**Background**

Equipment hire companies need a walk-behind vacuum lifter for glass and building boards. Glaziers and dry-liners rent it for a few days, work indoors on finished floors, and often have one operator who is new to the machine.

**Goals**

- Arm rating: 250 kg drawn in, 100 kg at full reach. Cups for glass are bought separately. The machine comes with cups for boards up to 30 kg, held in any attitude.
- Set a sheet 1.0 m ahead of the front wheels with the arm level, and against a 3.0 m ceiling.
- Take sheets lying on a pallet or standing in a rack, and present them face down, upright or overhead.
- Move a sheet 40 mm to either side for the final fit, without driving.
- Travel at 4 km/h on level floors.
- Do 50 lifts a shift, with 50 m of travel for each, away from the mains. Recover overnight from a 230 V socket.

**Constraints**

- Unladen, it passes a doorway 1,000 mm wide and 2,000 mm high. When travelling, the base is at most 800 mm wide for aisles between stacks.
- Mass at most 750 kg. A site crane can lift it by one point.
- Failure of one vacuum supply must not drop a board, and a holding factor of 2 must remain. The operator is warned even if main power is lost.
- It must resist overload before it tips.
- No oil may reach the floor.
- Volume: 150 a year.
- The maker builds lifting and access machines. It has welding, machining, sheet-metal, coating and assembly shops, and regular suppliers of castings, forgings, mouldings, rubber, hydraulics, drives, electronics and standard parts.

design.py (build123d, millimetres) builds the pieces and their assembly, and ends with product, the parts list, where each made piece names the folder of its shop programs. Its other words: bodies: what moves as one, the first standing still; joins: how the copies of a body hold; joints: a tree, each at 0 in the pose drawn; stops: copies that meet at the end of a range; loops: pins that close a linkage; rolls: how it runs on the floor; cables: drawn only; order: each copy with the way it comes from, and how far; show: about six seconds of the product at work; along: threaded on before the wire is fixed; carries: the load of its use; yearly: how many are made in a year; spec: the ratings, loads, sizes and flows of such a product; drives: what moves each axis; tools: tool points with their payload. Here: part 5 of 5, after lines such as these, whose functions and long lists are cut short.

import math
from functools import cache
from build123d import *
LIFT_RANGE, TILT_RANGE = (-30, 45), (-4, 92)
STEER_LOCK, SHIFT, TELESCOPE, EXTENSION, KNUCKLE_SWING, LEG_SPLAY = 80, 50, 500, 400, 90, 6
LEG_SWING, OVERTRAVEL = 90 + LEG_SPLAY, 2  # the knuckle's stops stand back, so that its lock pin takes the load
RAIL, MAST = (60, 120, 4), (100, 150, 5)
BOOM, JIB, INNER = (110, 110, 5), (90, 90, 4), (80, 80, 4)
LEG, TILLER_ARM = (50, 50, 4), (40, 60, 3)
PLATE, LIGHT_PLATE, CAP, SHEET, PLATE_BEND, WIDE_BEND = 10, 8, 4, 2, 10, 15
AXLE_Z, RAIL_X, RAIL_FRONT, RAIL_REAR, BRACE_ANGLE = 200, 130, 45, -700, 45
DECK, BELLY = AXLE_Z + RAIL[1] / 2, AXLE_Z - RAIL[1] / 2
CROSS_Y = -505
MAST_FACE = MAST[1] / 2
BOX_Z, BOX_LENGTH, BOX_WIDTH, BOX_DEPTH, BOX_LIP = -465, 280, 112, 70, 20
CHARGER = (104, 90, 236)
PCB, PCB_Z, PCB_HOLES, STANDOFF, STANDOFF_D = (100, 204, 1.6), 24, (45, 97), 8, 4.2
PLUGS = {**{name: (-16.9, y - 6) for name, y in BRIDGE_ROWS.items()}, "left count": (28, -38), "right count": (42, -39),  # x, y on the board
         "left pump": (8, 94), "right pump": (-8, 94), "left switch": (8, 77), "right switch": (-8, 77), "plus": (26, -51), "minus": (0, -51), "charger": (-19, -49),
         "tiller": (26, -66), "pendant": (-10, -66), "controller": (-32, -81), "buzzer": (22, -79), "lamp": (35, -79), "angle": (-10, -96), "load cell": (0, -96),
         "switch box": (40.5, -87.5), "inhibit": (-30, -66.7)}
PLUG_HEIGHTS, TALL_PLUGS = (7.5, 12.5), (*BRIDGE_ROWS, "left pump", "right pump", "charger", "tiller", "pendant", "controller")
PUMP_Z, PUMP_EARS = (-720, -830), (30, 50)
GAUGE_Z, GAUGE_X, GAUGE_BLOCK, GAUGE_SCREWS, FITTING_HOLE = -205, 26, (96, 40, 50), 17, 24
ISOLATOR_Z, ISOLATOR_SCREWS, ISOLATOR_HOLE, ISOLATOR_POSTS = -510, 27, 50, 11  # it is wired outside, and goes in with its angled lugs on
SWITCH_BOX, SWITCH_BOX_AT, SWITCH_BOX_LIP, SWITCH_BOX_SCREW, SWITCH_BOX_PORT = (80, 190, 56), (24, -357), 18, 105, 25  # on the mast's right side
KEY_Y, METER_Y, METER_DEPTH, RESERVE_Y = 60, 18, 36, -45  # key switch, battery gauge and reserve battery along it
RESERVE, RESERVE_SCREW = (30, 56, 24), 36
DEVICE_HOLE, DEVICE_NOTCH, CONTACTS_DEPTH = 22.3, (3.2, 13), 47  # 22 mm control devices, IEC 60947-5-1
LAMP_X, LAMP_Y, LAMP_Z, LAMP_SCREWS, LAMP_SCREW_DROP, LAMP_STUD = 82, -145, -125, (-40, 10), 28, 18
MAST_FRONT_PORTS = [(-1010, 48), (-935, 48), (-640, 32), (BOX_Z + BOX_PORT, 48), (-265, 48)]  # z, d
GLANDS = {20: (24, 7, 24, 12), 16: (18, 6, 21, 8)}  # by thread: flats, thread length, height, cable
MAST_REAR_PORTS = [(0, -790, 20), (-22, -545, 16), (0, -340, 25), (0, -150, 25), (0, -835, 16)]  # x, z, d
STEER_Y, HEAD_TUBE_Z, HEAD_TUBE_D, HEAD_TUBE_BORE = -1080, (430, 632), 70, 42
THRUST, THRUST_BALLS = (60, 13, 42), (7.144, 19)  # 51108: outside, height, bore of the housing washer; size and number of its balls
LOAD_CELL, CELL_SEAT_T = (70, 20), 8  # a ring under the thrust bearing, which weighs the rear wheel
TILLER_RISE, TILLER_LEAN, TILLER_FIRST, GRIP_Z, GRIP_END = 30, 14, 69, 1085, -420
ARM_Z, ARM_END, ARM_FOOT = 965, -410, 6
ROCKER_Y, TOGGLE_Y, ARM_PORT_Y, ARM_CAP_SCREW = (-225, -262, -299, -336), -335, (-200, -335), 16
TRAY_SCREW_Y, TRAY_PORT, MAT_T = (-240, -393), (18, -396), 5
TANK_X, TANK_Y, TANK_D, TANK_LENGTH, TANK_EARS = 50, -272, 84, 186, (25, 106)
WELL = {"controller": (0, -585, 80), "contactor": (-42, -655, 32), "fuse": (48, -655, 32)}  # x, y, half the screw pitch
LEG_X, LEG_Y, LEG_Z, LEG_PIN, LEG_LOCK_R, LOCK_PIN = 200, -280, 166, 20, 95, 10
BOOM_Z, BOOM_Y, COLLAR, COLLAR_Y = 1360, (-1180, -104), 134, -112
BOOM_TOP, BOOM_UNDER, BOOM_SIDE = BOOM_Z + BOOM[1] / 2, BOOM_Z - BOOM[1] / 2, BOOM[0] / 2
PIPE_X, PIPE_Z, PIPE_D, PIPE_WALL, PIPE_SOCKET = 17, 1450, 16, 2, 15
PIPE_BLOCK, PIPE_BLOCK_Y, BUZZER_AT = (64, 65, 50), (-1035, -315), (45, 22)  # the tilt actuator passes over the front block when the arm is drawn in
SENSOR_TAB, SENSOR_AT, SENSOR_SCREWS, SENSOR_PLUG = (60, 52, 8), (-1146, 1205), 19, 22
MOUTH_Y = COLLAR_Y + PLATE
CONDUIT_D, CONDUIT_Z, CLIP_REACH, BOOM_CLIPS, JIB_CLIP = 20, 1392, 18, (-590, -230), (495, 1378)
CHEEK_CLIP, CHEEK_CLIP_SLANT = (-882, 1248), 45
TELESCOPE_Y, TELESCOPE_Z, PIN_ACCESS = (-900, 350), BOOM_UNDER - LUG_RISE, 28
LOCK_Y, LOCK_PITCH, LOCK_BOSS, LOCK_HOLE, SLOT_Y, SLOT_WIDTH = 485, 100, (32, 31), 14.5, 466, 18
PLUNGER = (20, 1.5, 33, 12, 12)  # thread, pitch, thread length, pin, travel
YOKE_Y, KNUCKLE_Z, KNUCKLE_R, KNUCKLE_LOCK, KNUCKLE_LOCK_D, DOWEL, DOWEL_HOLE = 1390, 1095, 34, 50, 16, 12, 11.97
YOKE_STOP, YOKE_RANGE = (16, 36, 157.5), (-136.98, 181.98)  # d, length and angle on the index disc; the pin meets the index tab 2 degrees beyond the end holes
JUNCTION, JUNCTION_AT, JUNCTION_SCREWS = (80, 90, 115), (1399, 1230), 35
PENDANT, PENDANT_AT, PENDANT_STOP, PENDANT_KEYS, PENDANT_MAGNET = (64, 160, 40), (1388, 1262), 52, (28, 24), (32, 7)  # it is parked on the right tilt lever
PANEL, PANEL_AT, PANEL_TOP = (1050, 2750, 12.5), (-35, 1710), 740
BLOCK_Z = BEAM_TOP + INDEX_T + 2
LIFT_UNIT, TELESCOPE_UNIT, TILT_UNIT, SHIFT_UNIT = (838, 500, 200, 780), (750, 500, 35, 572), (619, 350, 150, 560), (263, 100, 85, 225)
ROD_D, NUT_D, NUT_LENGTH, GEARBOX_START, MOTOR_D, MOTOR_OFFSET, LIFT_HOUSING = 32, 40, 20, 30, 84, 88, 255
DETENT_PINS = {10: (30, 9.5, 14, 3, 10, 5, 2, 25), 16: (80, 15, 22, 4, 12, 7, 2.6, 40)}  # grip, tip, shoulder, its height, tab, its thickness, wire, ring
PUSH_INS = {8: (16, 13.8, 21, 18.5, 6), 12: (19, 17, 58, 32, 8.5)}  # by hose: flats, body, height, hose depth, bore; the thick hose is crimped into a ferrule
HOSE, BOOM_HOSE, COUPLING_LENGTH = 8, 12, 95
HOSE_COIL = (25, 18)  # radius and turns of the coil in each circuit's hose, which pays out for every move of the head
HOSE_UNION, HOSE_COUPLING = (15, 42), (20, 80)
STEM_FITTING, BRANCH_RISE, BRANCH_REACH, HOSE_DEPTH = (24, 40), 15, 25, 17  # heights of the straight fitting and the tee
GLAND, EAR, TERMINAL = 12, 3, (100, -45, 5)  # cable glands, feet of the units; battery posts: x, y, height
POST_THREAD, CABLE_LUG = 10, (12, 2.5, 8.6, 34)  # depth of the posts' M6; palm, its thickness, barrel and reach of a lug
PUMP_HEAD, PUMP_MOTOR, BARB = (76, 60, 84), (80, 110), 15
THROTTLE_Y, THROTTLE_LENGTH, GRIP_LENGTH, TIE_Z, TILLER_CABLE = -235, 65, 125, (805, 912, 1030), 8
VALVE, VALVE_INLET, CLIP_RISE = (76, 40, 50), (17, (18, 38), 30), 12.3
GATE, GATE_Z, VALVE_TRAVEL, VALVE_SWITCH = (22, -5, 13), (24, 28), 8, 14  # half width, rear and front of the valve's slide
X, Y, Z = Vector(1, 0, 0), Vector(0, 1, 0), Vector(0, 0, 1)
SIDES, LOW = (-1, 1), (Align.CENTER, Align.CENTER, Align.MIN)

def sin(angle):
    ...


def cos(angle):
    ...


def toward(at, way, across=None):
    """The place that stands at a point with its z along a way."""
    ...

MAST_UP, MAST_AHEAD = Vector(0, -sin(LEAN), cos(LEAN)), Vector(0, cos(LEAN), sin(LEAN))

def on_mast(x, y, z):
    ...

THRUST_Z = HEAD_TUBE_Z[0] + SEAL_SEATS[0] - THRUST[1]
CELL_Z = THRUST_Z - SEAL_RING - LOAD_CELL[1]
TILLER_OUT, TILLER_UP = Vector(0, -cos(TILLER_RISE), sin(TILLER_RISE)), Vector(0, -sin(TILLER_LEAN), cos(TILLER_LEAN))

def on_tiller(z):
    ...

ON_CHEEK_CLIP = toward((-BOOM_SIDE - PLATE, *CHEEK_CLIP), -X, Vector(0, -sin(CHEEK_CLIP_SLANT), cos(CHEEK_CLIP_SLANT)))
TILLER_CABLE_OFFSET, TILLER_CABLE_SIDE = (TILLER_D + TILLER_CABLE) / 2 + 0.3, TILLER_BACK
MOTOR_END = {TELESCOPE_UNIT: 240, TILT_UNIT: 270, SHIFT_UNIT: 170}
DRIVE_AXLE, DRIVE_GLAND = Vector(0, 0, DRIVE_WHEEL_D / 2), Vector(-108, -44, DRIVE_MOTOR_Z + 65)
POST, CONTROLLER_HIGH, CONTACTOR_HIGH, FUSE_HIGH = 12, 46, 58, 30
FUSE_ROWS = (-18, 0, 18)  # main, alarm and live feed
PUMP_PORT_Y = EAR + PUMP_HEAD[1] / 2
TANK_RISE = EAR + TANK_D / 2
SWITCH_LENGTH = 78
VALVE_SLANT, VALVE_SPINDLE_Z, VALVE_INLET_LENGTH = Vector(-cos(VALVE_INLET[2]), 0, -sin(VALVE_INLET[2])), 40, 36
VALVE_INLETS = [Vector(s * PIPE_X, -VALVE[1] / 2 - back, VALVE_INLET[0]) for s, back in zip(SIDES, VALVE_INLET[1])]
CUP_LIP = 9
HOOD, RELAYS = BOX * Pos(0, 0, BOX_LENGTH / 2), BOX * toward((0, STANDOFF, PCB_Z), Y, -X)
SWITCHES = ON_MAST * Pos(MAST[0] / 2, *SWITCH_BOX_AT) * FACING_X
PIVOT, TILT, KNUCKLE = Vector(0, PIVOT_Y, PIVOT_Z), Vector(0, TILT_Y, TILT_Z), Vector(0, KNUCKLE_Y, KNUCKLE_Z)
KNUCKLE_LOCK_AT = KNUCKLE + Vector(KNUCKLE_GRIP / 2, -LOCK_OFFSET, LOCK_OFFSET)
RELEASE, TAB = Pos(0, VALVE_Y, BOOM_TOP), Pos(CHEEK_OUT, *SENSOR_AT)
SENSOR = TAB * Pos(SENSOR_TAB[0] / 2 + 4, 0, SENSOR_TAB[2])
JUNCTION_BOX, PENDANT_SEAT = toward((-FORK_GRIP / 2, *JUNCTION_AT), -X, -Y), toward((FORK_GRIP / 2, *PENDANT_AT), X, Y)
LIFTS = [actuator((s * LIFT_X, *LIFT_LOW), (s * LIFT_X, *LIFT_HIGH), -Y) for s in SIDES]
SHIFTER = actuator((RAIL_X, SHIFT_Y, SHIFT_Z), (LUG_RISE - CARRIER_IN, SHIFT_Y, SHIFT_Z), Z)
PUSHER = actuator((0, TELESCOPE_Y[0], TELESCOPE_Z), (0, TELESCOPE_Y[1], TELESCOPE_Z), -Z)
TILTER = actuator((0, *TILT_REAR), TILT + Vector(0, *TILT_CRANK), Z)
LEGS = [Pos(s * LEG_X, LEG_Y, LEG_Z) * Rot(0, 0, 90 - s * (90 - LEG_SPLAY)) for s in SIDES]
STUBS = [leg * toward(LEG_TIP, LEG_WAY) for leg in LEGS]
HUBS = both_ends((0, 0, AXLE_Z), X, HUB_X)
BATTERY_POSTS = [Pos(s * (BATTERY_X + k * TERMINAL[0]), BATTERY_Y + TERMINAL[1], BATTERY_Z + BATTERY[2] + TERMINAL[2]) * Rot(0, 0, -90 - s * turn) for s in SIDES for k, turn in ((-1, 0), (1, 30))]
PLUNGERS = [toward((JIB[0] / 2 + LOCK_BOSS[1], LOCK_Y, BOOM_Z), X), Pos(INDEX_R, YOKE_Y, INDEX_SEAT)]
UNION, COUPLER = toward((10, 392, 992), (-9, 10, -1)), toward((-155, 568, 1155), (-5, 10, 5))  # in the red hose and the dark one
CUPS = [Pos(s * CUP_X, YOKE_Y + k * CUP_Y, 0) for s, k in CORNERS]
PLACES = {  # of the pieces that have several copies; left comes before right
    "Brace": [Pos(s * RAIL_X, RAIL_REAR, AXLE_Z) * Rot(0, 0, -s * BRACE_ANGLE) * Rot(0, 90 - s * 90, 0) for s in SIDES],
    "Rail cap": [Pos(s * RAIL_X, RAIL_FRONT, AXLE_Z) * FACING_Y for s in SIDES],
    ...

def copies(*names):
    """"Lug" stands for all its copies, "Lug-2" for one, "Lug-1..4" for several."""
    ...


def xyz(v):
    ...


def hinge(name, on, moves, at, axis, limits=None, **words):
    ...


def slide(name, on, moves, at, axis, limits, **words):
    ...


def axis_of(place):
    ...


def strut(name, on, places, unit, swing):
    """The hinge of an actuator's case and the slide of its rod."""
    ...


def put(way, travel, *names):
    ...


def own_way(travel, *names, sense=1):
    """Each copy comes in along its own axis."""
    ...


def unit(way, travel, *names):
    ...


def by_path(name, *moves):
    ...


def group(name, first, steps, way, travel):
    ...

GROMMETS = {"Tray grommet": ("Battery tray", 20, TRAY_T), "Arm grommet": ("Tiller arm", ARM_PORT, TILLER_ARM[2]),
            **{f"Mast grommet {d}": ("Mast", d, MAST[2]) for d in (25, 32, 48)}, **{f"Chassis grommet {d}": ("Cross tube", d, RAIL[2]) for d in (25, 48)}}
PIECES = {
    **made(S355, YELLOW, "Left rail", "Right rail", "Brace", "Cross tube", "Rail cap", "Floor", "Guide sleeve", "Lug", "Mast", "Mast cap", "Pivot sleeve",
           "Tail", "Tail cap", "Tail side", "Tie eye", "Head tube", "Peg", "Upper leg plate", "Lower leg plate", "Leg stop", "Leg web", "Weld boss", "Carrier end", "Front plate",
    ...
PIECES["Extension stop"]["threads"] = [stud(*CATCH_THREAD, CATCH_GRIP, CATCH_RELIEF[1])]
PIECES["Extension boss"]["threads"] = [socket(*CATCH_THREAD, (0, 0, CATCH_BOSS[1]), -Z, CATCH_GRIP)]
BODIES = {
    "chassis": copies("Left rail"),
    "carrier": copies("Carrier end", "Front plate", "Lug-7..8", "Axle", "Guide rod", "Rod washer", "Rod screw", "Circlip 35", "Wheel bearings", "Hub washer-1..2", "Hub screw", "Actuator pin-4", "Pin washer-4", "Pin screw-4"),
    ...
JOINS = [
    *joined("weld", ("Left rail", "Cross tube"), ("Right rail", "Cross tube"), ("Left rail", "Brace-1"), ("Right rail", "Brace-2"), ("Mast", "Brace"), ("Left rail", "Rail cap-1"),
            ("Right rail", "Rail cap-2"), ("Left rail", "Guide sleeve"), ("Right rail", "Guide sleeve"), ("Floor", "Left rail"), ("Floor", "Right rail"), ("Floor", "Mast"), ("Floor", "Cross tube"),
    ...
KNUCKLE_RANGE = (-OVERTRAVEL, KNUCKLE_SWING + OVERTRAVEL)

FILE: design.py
JOINTS = [
    slide("side shift", "chassis", "carrier", (0, 0, AXLE_Z), X, (-SHIFT, SHIFT)),
    *strut("shift", "chassis", SHIFTER, SHIFT_UNIT, (-1, 1)),
    hinge("steering", "chassis", "steering", (0, STEER_Y, HEAD_TUBE_Z[0]), Z, (-STEER_LOCK, STEER_LOCK), holds_by="hand"),
    hinge("ball cage", "chassis", "ball cage", (0, STEER_Y, THRUST_Z + THRUST[1] / 2), Z),
    hinge("travel", "steering", "drive wheel", (0, STEER_Y, DRIVE_AXLE.Z), -X),
    hinge("lift", "chassis", "boom", PIVOT, X, LIFT_RANGE),
    slide("release", "boom", "release", RELEASE.position + Z * VALVE_SPINDLE_Z, -Y, (0, VALVE_TRAVEL), holds_by=["Release valve-1", "Release knob-1"]),
    slide("telescope", "boom", "jib", (0, MOUTH_Y, BOOM_Z), Y, (-TELESCOPE, 0)),
    *strut("telescope", "boom", PUSHER, TELESCOPE_UNIT, (-1, 1)),
    slide("extension lock", "jib", "extension lock", PLUNGERS[0].position, X, (0, PLUNGER[4]), holds_by=["Plunger body-1", "Plunger pin-1"]),
    slide("extension", "jib", "extension", (0, LOCK_Y, BOOM_Z), Y, (-EXTENSION, 0), after={"extension lock": PLUNGER[4]}, holds_by=["Plunger pin-1", "Extension-1"]),
    hinge("tilt", "extension", "lever", TILT, X, TILT_RANGE),
    *strut("tilt", "extension", TILTER, TILT_UNIT, (-8, 8)),
    slide("knuckle lock", "lever", "knuckle lock", KNUCKLE_LOCK_AT, X, (0, DETENT_PINS[KNUCKLE_LOCK_D][0] + 30), loose=True),
    hinge("knuckle", "lever", "knuckle", KNUCKLE, X, KNUCKLE_RANGE, after={"lift": 5}, holds_by=["Knuckle lock pin-1", "Knuckle plate-2"]),  # it is swung by hand with no load on the cups; the lift keeps the board off the floor
    slide("yoke lock", "knuckle", "yoke lock", PLUNGERS[1].position, Z, (0, PLUNGER[4]), holds_by=["Plunger body-2", "Plunger pin-2"]),
    hinge("yoke", "knuckle", "yoke", (0, YOKE_Y, BLOCK_Z), Z, YOKE_RANGE, after={"yoke lock": PLUNGER[4]}, holds_by=["Plunger pin-2", "Index disc-1"]),  # both coiled hoses reach every index hole
    hinge("hose coupling", "yoke", "hose coupling", COUPLER.position, axis_of(COUPLER), slack=True),  # it hangs in its hose
]
for n, (side, s) in enumerate(zip(("left", "right"), SIDES)):
    JOINTS += [
        hinge(f"{side} wheel", "carrier", f"{side} wheel", HUBS[n].position, -X),
        slide(f"{side} leg lock", "chassis", f"{side} leg lock", PLACES["Leg lock pin"][n].position, Z, (0, DETENT_PINS[LOCK_PIN][0] + 15), loose=True),
        hinge(f"{side} leg", "chassis", f"{side} leg", LEGS[n].position, Z * -s, (0, LEG_SWING), holds_by=[f"Leg lock pin-{n + 1}", f"Leg-{n + 1}"]),
        hinge(f"{side} roller", f"{side} leg", f"{side} roller", STUBS[n].position, axis_of(STUBS[n])),
        *strut(f"{side} lift", "chassis", LIFTS[n], LIFT_UNIT, (-9, 9)),
    ]

STOPS = [{"joint": joint, "at": at, "between": copies(a, b)} for joint, at, a, b in (
    ("side shift", -SHIFT, "Shift rod", "Shift case"), ("side shift", SHIFT, "Shift rod", "Shift case"),
    ("steering", -STEER_LOCK, "Stop disc", "Steering stop"), ("steering", STEER_LOCK, "Stop disc", "Steering stop"),
    ("telescope", -TELESCOPE, "Telescope rod", "Telescope case"), ("telescope", 0, "Telescope rod", "Telescope case"),
    ("release", 0, "Release knob", "Release valve"), ("release", VALVE_TRAVEL, "Release knob", "Release valve"),
    ("extension", -EXTENSION, "Extension", "Extension stop"), ("extension", 0, "Extension", "Extension stop"),
    ("knuckle", KNUCKLE_RANGE[0], "Dowel-1", "Tilt lever-1"), ("knuckle", KNUCKLE_RANGE[1], "Dowel-2", "Tilt lever-1"),
    ("yoke", YOKE_RANGE[0], "Yoke stop", "Index tab"), ("yoke", YOKE_RANGE[1], "Yoke stop", "Index tab"),
    ("left leg", 0, "Leg-1", "Leg stop-1"), ("left leg", LEG_SWING, "Leg-1", "Leg stop-3"),
    ("right leg", 0, "Leg-2", "Leg stop-2"), ("right leg", LEG_SWING, "Leg-2", "Leg stop-4"))]

DRIVES = [
    {"joint": "travel", "by": ["Drive motor-1", "Drive wheel-1"], "rated": 56, "peak": 140, "speed": 550, "brake": True},  # 600 W through 25:1 at 4 km/h
    {"joint": "side shift", "by": ["Shift case-1", "Shift rod-1"], "rated": 4000, "peak": 4800, "speed": 8, "brake": True},
    {"joint": "lift", "by": ["Lift housing-1", "Lift rod-1"], "rated": 9700, "peak": 11600, "speed": 1.7, "brake": True},  # two actuators of 12 kN, of which one is named, on a lever of 406 that shrinks to 270 at the top
    {"joint": "telescope", "by": ["Telescope case-1", "Telescope rod-1"], "rated": 8000, "peak": 9600, "speed": 15, "brake": True},
    {"joint": "tilt", "by": ["Tilt case-1", "Tilt rod-1"], "rated": 2100, "peak": 2500, "speed": 2.7, "brake": True},  # 15 kN on 140, its shortest lever
]

ORDER = [
    {"put": ["Left rail-1"]},
    *put(X, 100, "Cross tube", "Right rail"), *put(X, 340, "Guide sleeve"), *put(Z, 130, "Brace"), *put(MAST_UP, 180, "Mast"), *put(Y, 20, "Rail cap"), *put(-Z, 20, "Floor"),
    *put(Z, 40, "Lug-1..6", "Weld boss-1..4"), *put(MAST_UP, 20, "Mast cap"), *put(X, 115, "Pivot sleeve"), *put(-Y, 60, "Tail", "Tail cap"), *put(-Z, 185, "Head tube"), *put(Z, 20, "Tie eye"),
    *[step for n, s in enumerate(SIDES, 1) for step in group(f"pegs {n}", f"Tail side-{n}", own_way(30, f"Peg-{n}", f"Peg-{n + 2}"), X * s, 30)],
    *put(-Z, 20, "Lower leg plate"), *put(Z, 140, "Leg stop", "Leg web", "Upper leg plate"),
    *own_way(40, "Bush 35-1..4", "Bush 25-3..4"), *own_way(70, "Steering bush"), *own_way(12, *[name for name in GROMMETS if name.startswith(("Mast", "Chassis"))], "Gland 20", "Gland 16"),
    *group("carrier", "Front plate", [*put(-X, 20, "Carrier end-1"), *put(X, 20, "Carrier end-2", "Lug-7..8")], Z, 200),
    *put(X, 560, "Axle", "Guide rod"), *own_way(120, "Circlip 35"), *own_way(30, "Rod washer", "Rod screw"),
    *unit(-X, 110, "Wheel bearings-1", "Wheel rim-1", "Tyre-1"), *unit(X, 110, "Wheel bearings-2", "Wheel rim-2", "Tyre-2"), *own_way(30, "Hub washer-1..2", "Hub screw"),
    *unit(Z, 220, "Shift case", "Shift rod"), *own_way(70, "Actuator pin-3..4", sense=-1), *own_way(20, "Pin washer-3..4", "Pin screw-3..4"),
    *[step for n, s in enumerate(SIDES, 1) for step in group(f"leg {n}", f"Leg-{n}", own_way(70, f"Roller stub-{n}", f"Tread-{n}", f"Roller-{n}", f"Hub washer-{n + 2}", f"Roller screw-{n}"), X * s, 170)],
    *put(-Z, 90, "Leg pin"), *own_way(15, "Flag screw-3..4", "Circlip 20-1..2"), *put(Z, 50, "Leg lock pin"),
    *unit(-Z, 35, "Housing washer", "Ball cage", "Shaft washer"), *put(-Z, 35, "Lip seal-1"),
    *group("drive", "Steering spindle", [*put(-Z, 30, "Drive flange"), *unit(-Z, 30, "Drive frame", "Drive motor", "Drive brake", "Drive mudguard", "Drive wheel"), *own_way(40, "Flange screw"),
                                         *put(-X, 250, "Wheel guard"), *own_way(30, "Guard screw"), *put(Z, 320, "Cell seat", "Load cell", "Seal ring")], -Z, 300),
    *put(Z, 115, "Retaining ring", "Lip seal-2"), *put(Z, 100, "Bearing nut"),
    *group("tiller", "Tiller hub", [*put(Z, 20, "Stop disc"), *put(TILLER_OUT, 30, "Tiller"), *put(-Y, 20, "Arm foot", "Tiller arm"),
                                    *by_path("Toggle switch", Z * -21, Y * -100), *put(Z, 30, "Toggle boot"), *own_way(30, "Rocker switch", "Arm grommet"),
                                    *group("stop button", "Arm cap", [*unit(-Y, 30, "Stop button body", "Stop button head"), *put(Y, 40, "Stop button nut", "Stop button contacts")], -Y, 60),
                                    *own_way(20, "Cap screw"), *unit(-Y, 200, "Throttle housing", "Throttle grip"), *put(X, 40, "Throttle screw"), *[{"put": [copy], "in_place": "tied"} for copy in copies("Cable tie")]], Z, 80),
    *put(X, 60, "Spring pin"), *put(Z, 25, "Hub bolt"), *group("stop bracket", "Stop bracket", put(-Z, 20, "Stop boss"), X, 120), *own_way(25, "Bracket screw"), *put(Z, 45, "Steering stop"),
    *put(Z, 140, "Tank", "Traction controller", "Contactor", "Main fuse"), *own_way(20, "Floor screw"), *put(Z, 30, "Well cover"), *own_way(15, "Well screw"),
    *[step for n in (1, 2) for step in unit(MAST_AHEAD, 30, f"Pump head-{n}", f"Pump motor-{n}")], *own_way(20, "Mast screw-3..6"),
    *group("control box", "Control box", [*own_way(20, "Standoff", sense=-1), *own_way(10, "Box nut")], MAST_AHEAD, 30), *own_way(20, "Mast screw-1..2"),
    *by_path("Relay board", MAST_AHEAD * 5, X * 130), *own_way(15, "Board screw"), *put(MAST_AHEAD, 80, "Control lid", "Charger"), *own_way(20, "Lid screw"),
    *put(MAST_UP, 50, "Hood"), *own_way(15, "Hood screw"), *put(X, 45, "Isolator"), *own_way(20, "Isolator screw"),
    *group("switch box", "Switch box", [*own_way(10, "Reserve nut"), *put(X, 45, "Key switch", "Battery gauge", "Reserve battery"), *own_way(15, "Reserve screw"),
                                        *put(-X, 60, "Battery gauge nut", "Key switch nut", "Key switch contacts")], X, 30), *own_way(20, "Switch box screw"),
    *put(X, 20, "Lamp bracket"), *own_way(20, "Lamp screw"), *put(MAST_UP, 20, "Warning lamp"), *put(-MAST_UP, 20, "Lamp nut"),
    *group("gauge block", "Gauge block", own_way(20, "Fitting 8-1..2", "Fitting 12", "Vacuum switch"), -MAST_AHEAD, 30), *own_way(55, "Gauge block screw"),
    *[step for n in (1, 2) for step in unit(-MAST_AHEAD, 20, f"Gauge case-{n}", f"Gauge dial-{n}", f"Gauge pointer-{n}")],
    *group("tray", "Battery tray", own_way(10, "Tray nut"), Z, 40), *own_way(20, "Tray screw-1..2", "Tray grommet"), *put(Z, 40, "Battery mat"),
    *[step for copy in copies("Battery") for step in by_path(copy, Y * -28, Z * 240)], *put(Z, 30, "Cable lug", "Post washer", "Post screw"),
    *put(Z, 20, "Strap pad"), *[step for copy in copies("Battery strap") for step in by_path(copy, Y * -9, Z * 240)],
    *own_way(20, "Tray screw-3..4"), *group("cover", "Battery cover", put(-Z, 20, "Cover liner"), Z, 250), *own_way(20, "Cover screw"),
    *[step for n, copy in enumerate(copies("Counterweight")) for step in put(X * SIDES[n % 2], 210, copy)], *own_way(35, "Peg washer", "Peg screw"),
    *group("boom", "Boom", [
        *put(Y, 40, "Boom collar"), *put(-Y, 20, "Boom cap"), *put(-Z, 20, "Cheek web", "Lug-9..10"), *put(-X, 20, "Pin boss", "Left cheek"), *put(X, 20, "Right cheek", "Sensor tab"), *put(Z, 20, "Lifting eye", "Rear pipe block"),
        *put(Y, 30, "Vacuum pipe", "Front pipe block"), *own_way(20, "Lift boss"), *put(-X, 90, "Lift hood-1"), *put(X, 90, "Lift hood-2"), *own_way(20, "Fitting 8-3..4"),
        *unit(-Y, 60, "Release valve", "Release knob"), *own_way(60, "Valve screw"), *put(-X, 20, "Buzzer"), *put(Z, 20, "Angle sensor"), *own_way(20, "Sensor screw"),
        *group("jib", "Jib", [*put(-Z, 20, "Extension boss", "Jib lug"), *put(X, 20, "Lock boss"), *put(Y, 50, "Slide strip-1"), *own_way(15, "Tail shim", "Tail pad")], Y, 580),
        *put(Y, 90, "Mouth shim", "Mouth pad"), *own_way(25, "Pad washer", "Pad screw"), *own_way(20, "Quick coupling"),
        *unit(-Z, 200, "Telescope case", "Telescope wiper", "Telescope rod"), *own_way(125, "Shoulder screw-3"), *own_way(110, "Actuator pin-5", sense=-1),
        *own_way(45, "Pin washer-5", "Pin screw-5"), *own_way(15, "P-clip", "Clip screw")], Z, 160),
    *put(-X, 160, "Boom pin"), *put(Z, 20, "Keeper"), *own_way(25, "Keeper screw"),
    *[step for n in (1, 2) for step in unit(-Y, 60, f"Lift housing-{n}", f"Lift tube-{n}", f"Lift wiper-{n}", f"Lift rod-{n}")],
    *[step for n, s in enumerate(SIDES, 1) for step in by_path(f"Actuator pin-{n}", X * -s * 72, Z * 330)], *own_way(30, "Pin washer-1..2", "Pin screw-1..2"),
    *own_way(90, "Shoulder screw-1..2"),
    *group("extension", "Extension", [*put(Y, 20, "Back plate", "Head cheek"), *put(-X, 20, "Tilt arm-1"), *put(X, 20, "Tilt arm-2"), *put(-Y, 20, "Tilt bridge"), *put(Z, 70, "Lug-11..12"), *put(Z, 20, "Slide strip-2")], Y, 800),
    *put(-Z, 100, "Extension stop"), *unit(X, 55, "Plunger body-1", "Plunger pin-1"),
    *group("lever", "Tilt sleeve", [*put(-X, 40, "Tilt lever-1"), *put(X, 40, "Tilt lever-2"), *own_way(30, "Bush 25-1..2"), *put(-X, 20, "Junction box"), *own_way(90, "Junction screw")], Y, 130),
    *put(X, 135, "Tilt pin"), *own_way(15, "Flag screw-1", "Circlip 25-1"), *unit(Z, 80, "Tilt case", "Tilt rod"), *own_way(90, "Actuator pin-6..7", sense=-1), *own_way(30, "Pin washer-6..7", "Pin screw-6..7"),
    *group("knuckle", "Spindle block", [
        *put(-X, 20, "Knuckle plate-1"), *put(X, 20, "Knuckle plate-2", "Index tab"), *put(-Z, 30, "Bush 35-5"), *put(Z, 150, "Bush 35-6"),
        *group("yoke", "Yoke beam", put(Z, 200, "Yoke spindle", "Index disc", "Yoke stop"), -Z, 130), *put(Z, 130, "Thrust washer", "Yoke nut"), *put(X, 90, "Dowel"),
        *unit(Z, 55, "Plunger body-2", "Plunger pin-2")], -Z, 120),
    *put(X, 95, "Knuckle pin"), *own_way(15, "Flag screw-2", "Circlip 25-2"), *put(X, 110, "Knuckle lock pin"),
    *group("pendant", "Pendant magnet", unit(X, 20, "Pendant case", "Pendant stop"), X, 30),
    *[step for n, k in enumerate(SIDES, 1) for step in group(f"crossbar {n}", f"Crossbar-{n}", [
        *put(Z, 20, f"Beam slider-{n}"), *put(-X, 20, f"Clamp boss-{n}"),
        *[step for c, s in zip((2 * n - 1, 2 * n), SIDES) for step in group(f"holder {c}", f"Cup holder-{c}", [
            *put(Z, 20, f"Clamp boss-{c + 2}"), *put(Y * k, 20, f"Stem guide-{c}"), *put(-Z, 20, f"Stem spring-{c}"), *put(-Z, 140, f"Cup stem-{c}"), *put(Z, 15, f"Circlip 20-{c + 2}"),
            *put(-Z, 30, f"Stem seal-{c}"), *unit(-Z, 25, f"Cup plate-{c}", f"Cup seal-{c}")], X * s, 140)]], Y * k, 120)],
    *own_way(30, "Clamping lever", "Stop screw", "Beam plug", "Crossbar plug", "Stem fitting", "Stem tee"), *put(-X, 60, "Hose union", "Hose coupling"), *put(-Z, 20, "Plasterboard"),
]


def cable(d, finish, *runs):
    """Runs of (body, point, point, ...); a point may be (point, direction)."""
    through = [[body, *map(xyz, point if isinstance(point[0], (tuple, Vector)) else (point,))] for body, *points in runs for point in [p if isinstance(p, tuple) else tuple(p) for p in points]]
    return {"d": d, "finish": finish, "through": through}


def port(number, dx, dz, inward, rear=False):
    """Straight through a port in the mast's wall."""
    x, z = MAST_REAR_PORTS[number][:2] if rear else (0, MAST_FRONT_PORTS[number][0])
    face = -1 if rear else 1
    return on_mast(x + dx, face * (MAST_FACE - MAST[2] / 2), z + dz), MAST_AHEAD * (-face if inward else face)


def lane(x, y, start, end):
    """Along the inside of the mast."""
    way = MAST_UP * (1 if end > start else -1)
    return (on_mast(x, y, start), way), (on_mast(x, y, end), way)


def plug_seat(name):
    return (RELAYS * Pos(*PLUGS[name], PCB[2] + PLUG_HEIGHTS[name in TALL_PLUGS])).position


def plug(name, x, dz, leaving):
    """Between the control box's port and a plug on the relay board."""
    way = -1 if leaving else 1
    over = [on_mast(x, MAST_FACE + 50, BOX_Z + PCB_Z + PLUGS[name][1] - 30)] if PLUGS[name][1] > -60 else []
    return [port(BOX_WAY, 0.45 * x, dz, leaving), *over, (plug_seat(name), MAST_AHEAD * -way)][::way]


def through_gland(number, inward):
    """Straight through a gland in the mast's rear wall."""
    x, z, d = MAST_REAR_PORTS[number]
    way = 1 if inward else -1
    return [(on_mast(x, -MAST_FACE - out, z), MAST_AHEAD * way) for out in (GLANDS[d][2], -GLANDS[d][1])][::way]


def about_steering(x, y, z):
    return Vector(x, STEER_Y + y, z)


WELL_WAY, LIFT_WAY, PUMP_WAY, BOX_WAY, BOOM_WAY = range(5)  # the mast's front ports
DRIVE_WAY, TILLER_WAY, SWITCH_WAY, SIGNAL_WAY, CELL_WAY = range(5)  # and its rear ports
SHEATH, LIVE, RED_HOSE, DARK_HOSE = "black rubber", "red rubber", "#b01822 plastic", "#45444a plastic"
CONTROLLER_TOP, CONTACTOR_TOP, FUSE_TOP = (Vector(x, y, BELLY + high + POST) for (x, y, _), high in zip(WELL.values(), (CONTROLLER_HIGH, CONTACTOR_HIGH, FUSE_HIGH)))
CONTROLLER_PLUG = CONTROLLER_TOP + Vector(0, -38, -20)
COUPLING_END = PIPE_BLOCK_Y[1] + PIPE_BLOCK[1] + COUPLING_LENGTH
STOP_CONTACTS_Y = ARM_END - 2 * SHEET + CONTACTS_DEPTH
MAIN_ROW, ALARM_ROW, LIVE_ROW = (FUSE_TOP + Y * y for y in FUSE_ROWS)


def lug_end(n, way):
    """Out of a battery lug's barrel, or into it."""
    lug = Plane(BATTERY_POSTS[n])
    return lug.from_local_coords((CABLE_LUG[3], 0, CABLE_LUG[2] / 2)), lug.x_dir * way


def battery_lead(s):
    return [lug_end(2 + s, 1), (s * 192, -392, 482), (s * 150, -399, 450), (s * 70, -397, 375),
            ((s * TRAY_PORT[0], TRAY_PORT[1], 290), -Z), ((s * TRAY_PORT[0], TRAY_PORT[1], 256), -Z), ((s * 12, -440, 222), -Y), ((s * 12, CROSS_Y - 32, 222), -Y)]


def coil(top, end, radius, turns):
    frame, length = toward(top, Vector(end) - Vector(top), X), math.dist(top, end)
    return [(frame * Pos(radius * cos(a), radius * sin(a), length * a / 360 / turns)).position for a in range(90, 360 * turns + 1, 60)]

def isolator_lead(s, y):
    """Up the mast, with a bight that lets the isolator come out of its hole."""
    return [*lane(28, y, -955, -790), on_mast(30, y - 55, -715), on_mast(26, y - 10, -640), on_mast(-4, y - 48, -590), on_mast(-22, s * ISOLATOR_POSTS - 8, ISOLATOR_Z - 28),
            on_mast(MAST[0] / 2 - 24 - POST, s * ISOLATOR_POSTS, ISOLATOR_Z)]


def fan_out(first, second):
    """From one plug on the board to another."""
    return cable(5, SHEATH, ("chassis", (plug_seat(first), MAST_AHEAD), (plug_seat(first) + plug_seat(second)) / 2 + MAST_AHEAD * 26, (plug_seat(second), -MAST_AHEAD)))


def stem_top(name, n, way=-1):
    return PLACES[name][n].position + Z * STEM_FITTING[name == "Stem tee"], Z * way


def stem_branch(n, way):
    tee = Plane(PLACES["Stem tee"][n])
    return tee.from_local_coords((BRANCH_REACH, 0, BRANCH_RISE)), tee.x_dir * way


def valve_inlet(n):
    return RELEASE.position + VALVE_INLETS[n] + VALVE_SLANT * VALVE_INLET_LENGTH, -VALVE_SLANT


def rocker_tab(n, z):
    return about_steering(TILLER_ARM[0] / 2 - 22, ROCKER_Y[n], ARM_Z + z)


def in_switch_box(x, y, z):
    return (SWITCHES * Pos(x, y, z)).position


def through_fitting(place, length):
    """Straight through a fitting that hangs in a hose."""
    return [(place.position + axis_of(place) * z, axis_of(place)) for z in (0, length / 2, length)]


def on_tiller_cable(z):
    return about_steering(*(on_tiller(z) + TILLER_CABLE_SIDE * TILLER_CABLE_OFFSET)), -TILLER_UP


# Electrics
# 24 V, two 12 V 75 Ah batteries in series: 100 A fuse, isolator and contactor, then traction controller and relay board, on 16 mm2.
# Live feed: from the battery's side of the main fuse through 15 A to the board, on 2.5 mm2, so that neither that fuse nor the isolator stops the pumps.
#   The charger's 10 A go back this way, with key and isolator off.
# Alarm feed: from the same post through a 2 A fuse of its own, for lamp and buzzer alone. A 9 V reserve battery joins it through a diode, and sounds them for an hour.
# Control feed: from the live feed through 2 A and the key switch, for battery gauge, sensors, stop buttons and the board's converter, 5 V, 0.1 A, for its processor.
# Traction: controller 70 A peak, 25 A rated, on 2 x 6 mm2 to the 600 W motor and 2 x 0.75 to its brake; throttle and speed toggle are its inputs.
#   Its key line comes through 2 A from the feed of the contactor's coil, so a stop sets the brake at once, even while the rolling motor still feeds the controller.
# Actuators: a MOSFET bridge each (55 V, 74 A), with a shunt and the fuse in its supply, on 23 A plugs and 2.5 mm2: lift 2 x 12 A, telescope 12 A, tilt 12 A, side shift 6 A.
#   The processor ramps them, cuts them at 1.2 times these currents, and stops both lifts when their Hall counts part by 2 mm. They hold without power, and their
#   own end switches stop them. The tiller's four rockers or the pendant call them; opposed calls stop the axis, and the angle sensor ends the lift.
# Overload: the load cell, 4 to 20 mA. With under 1.25 kN on the rear wheel, or a broken lead, the alarm sounds and only moves that shorten the reach are left.
# Pumps: a 5 A fuse and a relay each, 2.5 A, on the live feed. Each vacuum switch calls the pump of its own circuit above -75 kPa.
# Alarm: its relay is held in through both vacuum switches and the processor. Above -60 kPa, on a broken lead, with the key off or the batteries lost it drops,
#   and lamp and buzzer come on; while there is power the load can only be set down. The release valve's first contact lights the lamp while the cups are vented.
# Parking: lamp, buzzer and pump relays return through the key's second contact or the valve's, so they rest only with the key off and the cups vented.
# The stop buttons of tiller and pendant lie in series: their first contacts drop the contactor and the key line, and with them traction, brake release and actuators;
#   their second open the feed of rockers and keys. The charger's inhibit contact lies in the contactor's coil too, and is open while it is on the mains.
CABLES = [
    cable(8, SHEATH, ("chassis", lug_end(0, 1), ((0, -402, lug_end(0, 1)[0].Z), X), lug_end(2, -1))),  # link between the batteries
    cable(8, LIVE, ("chassis", *battery_lead(1), (55, -595, 220), (82, -645, 212), MAIN_ROW + Vector(15, 0, 4))),
    cable(8, SHEATH, ("chassis", *battery_lead(-1), CONTROLLER_TOP + Vector(-54, 0, 4))),
    cable(8, LIVE, ("chassis", MAIN_ROW + Vector(-15, 0, 4), port(WELL_WAY, 14, -8, True), *isolator_lead(1, 22))),
    cable(8, LIVE, ("chassis", CONTACTOR_TOP + Vector(13, 0, 4), port(WELL_WAY, 13, 8, True), *isolator_lead(-1, 4))),
    cable(8, LIVE, ("chassis", CONTACTOR_TOP + Vector(-13, 0, 4), CONTROLLER_TOP + Vector(-18, 0, 4))),
    cable(8, LIVE, ("chassis", CONTACTOR_TOP + Vector(-13, -4, 5), port(WELL_WAY, -14, 7, True), *lane(-30, 25, -955, -625), *plug("plus", -36, -6, False))),  # supply of the relay board
    cable(8, SHEATH, ("chassis", CONTROLLER_TOP + Vector(-54, -4, 5), (-32, -640, 228), port(WELL_WAY, -5, 15, True), *lane(-18, 22, -945, -612), *plug("minus", -22, -10, False))),
    cable(7, SHEATH, ("chassis", CONTROLLER_PLUG, port(WELL_WAY, -13, -9, True), *lane(-30, 8, -955, -640), *plug("controller", -24, 12, False))),  # loom for throttle, key line, contactor coil, live feed and alarm feed
    cable(4, LIVE, ("chassis", MAIN_ROW + Vector(15, 0, 2), ALARM_ROW + Vector(15, 0, 2), LIVE_ROW + Vector(15, 0, 2))),  # link across the battery's side of the three fuses
    cable(4, LIVE, ("chassis", LIVE_ROW + Vector(-15, 0, 2), (16, -634, 184), CONTROLLER_PLUG + X * 4)),  # live feed into the loom
    cable(3, LIVE, ("chassis", ALARM_ROW + Vector(-15, 0, 2), (10, -646, 184), CONTROLLER_PLUG + X * 1)),  # alarm feed into the loom
    cable(4, SHEATH, ("chassis", CONTACTOR_TOP + Vector(12, 20, -32), CONTROLLER_PLUG - X * 4)),  # contactor coil into the loom
    cable(12, SHEATH, ("chassis", CONTROLLER_TOP + Vector(36, 0, 6), port(WELL_WAY, 0, 1, True), *lane(0, 0, -935, -865), *through_gland(DRIVE_WAY, False), (40, -1000, 392)),
          ("steering", about_steering(108, -20, 388), about_steering(85, -105, 385), about_steering(-15, -132, 378), about_steering(-108, -100, 335), (about_steering(*DRIVE_GLAND), -Z))),
    cable(6, SHEATH, ("steering", (about_steering(0, LOAD_CELL[0] / 2 + GLAND, CELL_Z + LOAD_CELL[1] / 2), Y), about_steering(-26, 71, 418), about_steering(-47, 73, 392)),
          ("chassis", (-34, -985, 366), *through_gland(CELL_WAY, True), *lane(14, -35, -800, -650), *plug("load cell", 24, -12, False))),  # load cell, slack for the whole lock
    cable(7, SHEATH, ("chassis", *plug("side shift", -12, -16, True), *lane(-16, 38, -630, -985), port(WELL_WAY, 0, -16, False), (0, -620, 222), ((0, CROSS_Y - 32, 232), Y), ((0, CROSS_Y + 32, 232), Y),
                      ((0, -230, 240), Y), (20, -180, 275), (55, -172, 345), (SHIFTER[0] * Pos(0, MOTOR_OFFSET, GEARBOX_START + 35)).position - Y * (MOTOR_D / 2))),  # side shift
    *[cable(7, SHEATH, ("chassis", *plug(f"{side} lift", 12 + s * 12, -15, True), *lane(s * 8, 52, -620, -905), port(LIFT_WAY, s * 12, 0, False), (s * 45, -700, 318), (s * 58, -672, 420), (s * 60, -668, 560)),
            (f"{side} lift case", (case * Pos(s * 20, MOTOR_OFFSET, LIFT_HOUSING + 62)).position, ((case * Pos(0, MOTOR_OFFSET, LIFT_HOUSING + GLAND)).position, -axis_of(case))))
      for side, s, (case, _) in zip(("left", "right"), SIDES, LIFTS)],
    *[fan_out(f"{side} lift", f"{side} count") for side in ("left", "right")],
    *[cable(5, "#d9c3a0 plastic", (f"{side} lift case", *[(case * Pos(s * x, y, z)).position for x, y, z in ((38, -8, 95), (44, -10, 130), (44, -8, 245), (35, -2, 285), (28, 0, 310))]))
      for side, s, (case, _) in zip(("left", "right"), (1, -1), LIFTS)],  # from the gear case to the end switches in the tube
    *[cable(5, SHEATH, ("chassis", *plug(f"{side} pump", s * 42, -2, True), (on_mast(s * 14, 50, -605), -MAST_UP), port(PUMP_WAY, s * 6, 8, False), on_mast(s * 48, 130, -660), on_mast(s * 62, 165, z + 35),
                        (on_mast(s * PUMP_MOTOR[0] / 2, 175, z), X * -s))) for side, s, z in zip(("left", "right"), SIDES, PUMP_Z)],  # pumps
    cable(6, SHEATH, ("chassis", (on_mast(25, MAST_FACE + BOX_DEPTH + 30, BOX_Z - CHARGER[2] / 2), -MAST_UP), on_mast(25, 150, -622), on_mast(8, 110, -630), port(PUMP_WAY, 0, 11, True),
                      (on_mast(0, 50, -602), MAST_UP), *plug("charger", 6, -19, False))),  # charger
    fan_out("inhibit", "charger"),
    *[cable(3.5, SHEATH, ("chassis", *plug("switch box", 28, 4 * s - 1, True), *lane(12, 45 + 4 * s, -530, -410), (in_switch_box(0, 4 * s, -MAST[2] / 2), X),
                          in_switch_box(0, (y + 4 * s) / 2, 11), in_switch_box(0, y, SWITCH_BOX[2] - depth)))
      for s, y, depth in ((1, KEY_Y - 19, CONTACTS_DEPTH - 8), (0, METER_Y, METER_DEPTH), (-1, RESERVE_Y, RESERVE[2]))],  # key switch, battery gauge and reserve battery
    cable(16, SHEATH, ("chassis", *plug("telescope", 0, 6, True), *lane(0, 10, -500, -330), port(BOOM_WAY, 0, 0, False), (0, -850, 948), (0, -785, 952), (0, -765, 1000)),
          ("boom", (0, -835, 1028), (0, -876, 1072), ((0, -850, TELESCOPE_Z - MOTOR_OFFSET - MOTOR_D / 2), Z))),  # loom for telescope, tilt and pendant, slack for the whole lift
    *[fan_out(name, "telescope") for name in ("tilt", "pendant")],
    cable(CONDUIT_D, "#2e2c30 plastic", ("boom", ((-MOTOR_D / 2, -848, TELESCOPE_Z - MOTOR_OFFSET), Vector(-1, -0.5, 0)), (-88, -892, 1196),
                                         ((ON_CHEEK_CLIP * Pos(0, 0, CLIP_RISE)).position, Vector(0, cos(CHEEK_CLIP_SLANT), sin(CHEEK_CLIP_SLANT))), (-78, -800, 1318), (-78, -712, 1394), (-78, -640, 1396),
                                         *[((-BOOM_SIDE - CLIP_RISE, y, CONDUIT_Z), Y) for y in BOOM_CLIPS], (-80, -135, 1388), (-85, -68, 1330)),
          ("jib", (-85, -30, 1240), (-85, 40, 1172), (-80, 125, 1158), (-75, 230, 1190), (-68, 355, 1285), ((-JIB[0] / 2 - CLIP_RISE, *JIB_CLIP), Y)),
          ("extension", (-68, 600, 1360), (-68, 720, 1350), (-68, 820, 1405), (-68, 870, 1485), (-72, 960, 1512), (-78, 1150, 1435)),
          ("lever", (-78, 1330, 1355), ((-70, JUNCTION_AT[0], JUNCTION_AT[1] + JUNCTION[2] / 2), -Z))),
    cable(7, SHEATH, ("extension", (-62, 880, 1490), (-60, 815, 1520), (-50, 775, 1552), (-25, 735, 1568)), ("tilt case", ((TILTER[0] * Pos(0, MOTOR_OFFSET - 22, MOTOR_END[TILT_UNIT])).position, -Y))),
    cable(6, SHEATH, ("lever", ((PENDANT_SEAT * Pos(0, PENDANT[1] / 2 + GLAND, PENDANT[2] / 2)).position, Z), (48, 1410, 1382), (45, 1440, 1368), *coil((40, 1460, 1345), (40, 1460, 1205), 16, 20),
                      (20, 1478, 1195), (-45, 1480, 1198), ((-70, JUNCTION_AT[0] + JUNCTION[1] / 2, 1200), -Y))),  # pendant
    cable(TILLER_CABLE, SHEATH, ("steering", (about_steering(0, STOP_CONTACTS_Y, ARM_Z - 6), Y), (about_steering(0, ARM_PORT_Y[1], ARM_Z - TILLER_ARM[1] / 2), -Z), about_steering(0, -300, ARM_Z - 52),
                                 about_steering(0, -215, ARM_Z - 38), *[on_tiller_cable(z) for z in reversed(TIE_Z[:2])], about_steering(0, -98, 700), about_steering(-30, -62, 650)),
          ("chassis", (-72, -1105, 640), (-55, -1058, 632), *through_gland(TILLER_WAY, True), *plug("tiller", -18, 2, False))),
    cable(5, SHEATH, ("steering", (about_steering(0, THROTTLE_Y, GRIP_Z - 19), Y), about_steering(0, -196, 1045), (about_steering(0, ARM_PORT_Y[0], ARM_Z + TILLER_ARM[1] / 2), -Z), rocker_tab(0, 5.5))),
    *[cable(2.5, SHEATH, ("steering", (rocker_tab(n, -5.5), -X), (rocker_tab(n + 1, 5.5), X))) for n in range(len(ROCKER_Y) - 1)],  # from switch to switch in the arm
    cable(2.5, SHEATH, ("steering", (rocker_tab(-1, -5.5), -X), about_steering(-10, -352, ARM_Z - 10), about_steering(-5, STOP_CONTACTS_Y, ARM_Z - 14))),
    cable(2.5, SHEATH, ("steering", about_steering(0, TOGGLE_Y, ARM_Z + 14), about_steering(5, STOP_CONTACTS_Y, ARM_Z + 14))),
    *[cable(5, SHEATH, ("chassis", (on_mast(s * GAUGE_X, -MAST_FACE - GAUGE_BLOCK[1] / 2, GAUGE_Z - GAUGE_BLOCK[2] / 2 - SWITCH_LENGTH), -MAST_UP), port(SWITCH_WAY, s * 4, -3, True, True),
                        *lane(s * 18, -35, -375, -470), *plug(f"{side} switch", s * 30, 14, False))) for side, s in zip(("left", "right"), SIDES)],  # vacuum switches
    cable(4, SHEATH, ("chassis", (on_mast(LAMP_X, LAMP_Y, LAMP_Z - LAMP_STUD), -MAST_UP), on_mast(66, -148, -180), on_mast(24, -140, -172), on_mast(6, -112, -157), port(SIGNAL_WAY, 4, -4, True, True),
                      *lane(6, -30, -185, -480), *plug("lamp", 18, 17, False))),  # lamp
    cable(8, SHEATH, ("chassis", *plug("buzzer", -8, 19, True), *lane(-6, -30, -480, -195), port(SIGNAL_WAY, -2, 2, False, True), (-8, -1168, 1075), (-62, -1182, 1122)),
          ("boom", (-88, -1135, 1180), (-85, -1082, 1255), (-80, -1085, 1330), (-72, -1082, 1395), ((-48, PIPE_BLOCK_Y[0] - BUZZER_AT[0] + 20, BOOM_TOP + BUZZER_AT[1]), Y * -1 + Z))),  # buzzer and release switch
    cable(4, SHEATH, ("boom", (RELEASE.position + Vector(0, (VALVE[1] + VALVE_SWITCH) / 2, VALVE[2]), Z), (-22, -1122, 1482), (-46, -1104, 1468), (-52, PIPE_BLOCK_Y[0] - BUZZER_AT[0] - 20, BOOM_TOP + BUZZER_AT[1]))),
    cable(4, SHEATH, ("chassis", *plug("angle", 40, 10, True), *lane(2, -44, -520, -175), port(SIGNAL_WAY, 5, 3, False, True), (8, -1165, 1062), (55, -1200, 1120)),
          ("boom", (100, -1215, 1195), (SENSOR.position + Vector(12, -14 - SENSOR_PLUG, 18), Y))),  # angle sensor
    # Vacuum, two circuits: tank, pump, gauge block, release valve, pipe, coupling and two cups that lie across the diagonal, so that either pair alone carries the load about its middle
    *[cable(HOSE, SHEATH, ("chassis", ((s * TANK_X, TANK_Y - TANK_LENGTH / 2 - BARB, BELLY + TANK_RISE), -Y), ((s * TANK_X, CROSS_Y - 32, BELLY + TANK_RISE), -Y), (s * 82, -590, 222), (s * 80, -670, 236), (s * 72, -706, 268), (s * 72, -700, 345),
                           on_mast(s * 82, MAST_FACE + 50, z - 45), (on_mast(s * (PUMP_HEAD[0] / 2 + BARB), MAST_FACE + PUMP_PORT_Y, z), X * -s))) for s, z in zip(SIDES, PUMP_Z)],
    *[cable(HOSE, SHEATH, ("chassis", (on_mast(-s * (PUMP_HEAD[0] / 2 + BARB), MAST_FACE + PUMP_PORT_Y, z), X * -s), on_mast(-s * 80, MAST_FACE + 45, z + 35), on_mast(-s * 50, 122, -648),
                           port(PUMP_WAY, -s * 7, -5, True), *lane(s * 30, -46, -560 + 20 * s, -260), (on_mast(s * GAUGE_X, PUSH_INS[HOSE][2] - MAST_FACE, GAUGE_Z), -MAST_AHEAD))) for s, z in zip(SIDES, PUMP_Z)],
    *[cable(BOOM_HOSE, SHEATH, ("chassis", ((fitting * Pos(0, 0, PUSH_INS[BOOM_HOSE][2])).position, MAST_UP), (s * 22 - 4, -1160 - 4 * s, 1075), (s * 8 - 35, -1200 - 8 * s, 1135)),
            ("boom", (-90, -1150 - 8 * s, 1195 + 6 * s), (-88, -1106 - 8 * s, 1260), (-90, -1122 - 8 * s, 1325 - 4 * s), (-98, -1175 - 10 * s, 1372 - 4 * s), valve_inlet(n)))
      for n, (s, fitting) in enumerate(zip(SIDES, PLACES["Fitting 12"]))],
    cable(HOSE, RED_HOSE, ("boom", ((-PIPE_X, COUPLING_END, PIPE_Z), Y), (-55, -95, 1445), (-108, -55, 1400), *coil((-125, -62, 1355), (-115, 32, 1115), *HOSE_COIL)),
          ("yoke", (-20, 45, 1085), (70, 150, 1045), (85, 260, 1005), *through_fitting(UNION, HOSE_UNION[1]), (-130, 545, 965), stem_branch(0, -1))),
    cable(HOSE, RED_HOSE, ("yoke", stem_top("Stem tee", 0, 1), (-300, 620, 1005), (-150, 640, 1012), (0, 850, 985), (44, 1080, 935), (40, 1400, 920), (42, 1800, 915), (110, 2020, 905), (290, 2150, 985), stem_top("Stem fitting", 1))),
    cable(HOSE, DARK_HOSE, ("boom", ((PIPE_X, COUPLING_END, PIPE_Z), Y), (75, -50, 1435), (150, 5, 1385), *coil((165, 50, 1355), (165, 270, 1330), *HOSE_COIL)),  # its coil hangs right of the jib
          ("jib", (165, 340, 1295), (85, 690, 1280), (85, 865, 1233), (80, 960, 1160), (80, 935, 1065), (90, 765, 1030), (130, 540, 1075)),
          ("yoke", (240, 500, 1060), (322, 585, 1010), stem_top("Stem tee", 1))),
    cable(HOSE, DARK_HOSE, ("yoke", stem_branch(1, 1), (190, 590, 950), (50, 545, 1005), (-70, 510, 1085)), ("hose coupling", *through_fitting(COUPLER, HOSE_COUPLING[1])),
          ("yoke", (-250, 885, 1300), (-280, 1040, 1315), (-315, 1410, 1250), (-335, 1880, 1145), (-335, 2110, 1050), stem_top("Stem fitting", 0))),
]


def flow(mouth, outlet, **words):
    return {"of": "air", "bar": 0.8, "bore": 4, "in": xyz(mouth), "out": xyz(outlet), **words}


FLOWS = [
    *[flow((s * PIPE_X, COUPLING_END - 3, PIPE_Z), valve_inlet(n)[0] - VALVE_SLANT * 3, open={"release": 0}, shut={"release": VALVE_TRAVEL}) for n, s in enumerate(SIDES)],
    flow(CUPS[2].position + Z * (PANEL_TOP + CUP_LIP + 2), stem_top("Stem fitting", 0)[0] - Z * 3),
]

product = {
    "name": "Walk-behind vacuum lifter for glass and boards",
    "yearly": 150,
    "pieces": PIECES,
    "bodies": BODIES,
    "joins": JOINS,
    "joints": JOINTS,
    "stops": STOPS,
    "loops": [{"between": [rod, body], "at": xyz(at.position), "axis": xyz(Plane(at).x_dir)} for rod, body, at in (
        ("left lift rod", "boom", LIFTS[0][1]), ("right lift rod", "boom", LIFTS[1][1]), ("shift rod", "carrier", SHIFTER[1]), ("telescope rod", "jib", PUSHER[1]), ("tilt rod", "lever", TILTER[1]))],
    "rolls": {"along": xyz(Y), "wheels": [["left wheel", "Tyre-1"], ["right wheel", "Tyre-2"], ["travel", "Drive wheel-1"]], "driven_by": "travel"},
    "drives": DRIVES,
    # The arm is rated 250 kg drawn in and 100 kg at full reach, down to the stems; those loads need the 300 mm glass cups, which are sold apart
    # With the board cups fitted the working load is 74 kg flat and 37 kg upright, on one circuit with a factor of 2. The overload cut-out guards against tipping only.
    "tools": [{"on": "Yoke beam-1", "at": [0, YOKE_Y, PANEL_TOP], "payload_kg": 250}],
    "carries": [{"on": copies("Cup stem"), "newtons": 1000}],
    "cables": CABLES,
    "order": ORDER,
    "show": [
        {"move": {"lift": 12, "telescope": -400}, "seconds": 1.3},
        {"move": {"tilt": 80, "lift": 10, "travel": 180}, "seconds": 1.6},
        {"move": {"yoke lock": PLUNGER[4]}, "seconds": 0.2},
        {"move": {"yoke": 90}, "seconds": 1},
        {"move": {"yoke lock": 0, "side shift": 40}, "seconds": 0.5},
        {"move": {"lift": 25, "tilt": 65, "telescope": 0, "steering": 30}, "seconds": 1.6},
    ],
    "spec": {"grams": 625000, "volts": 24, "watts": 1300, "flows": FLOWS},
}
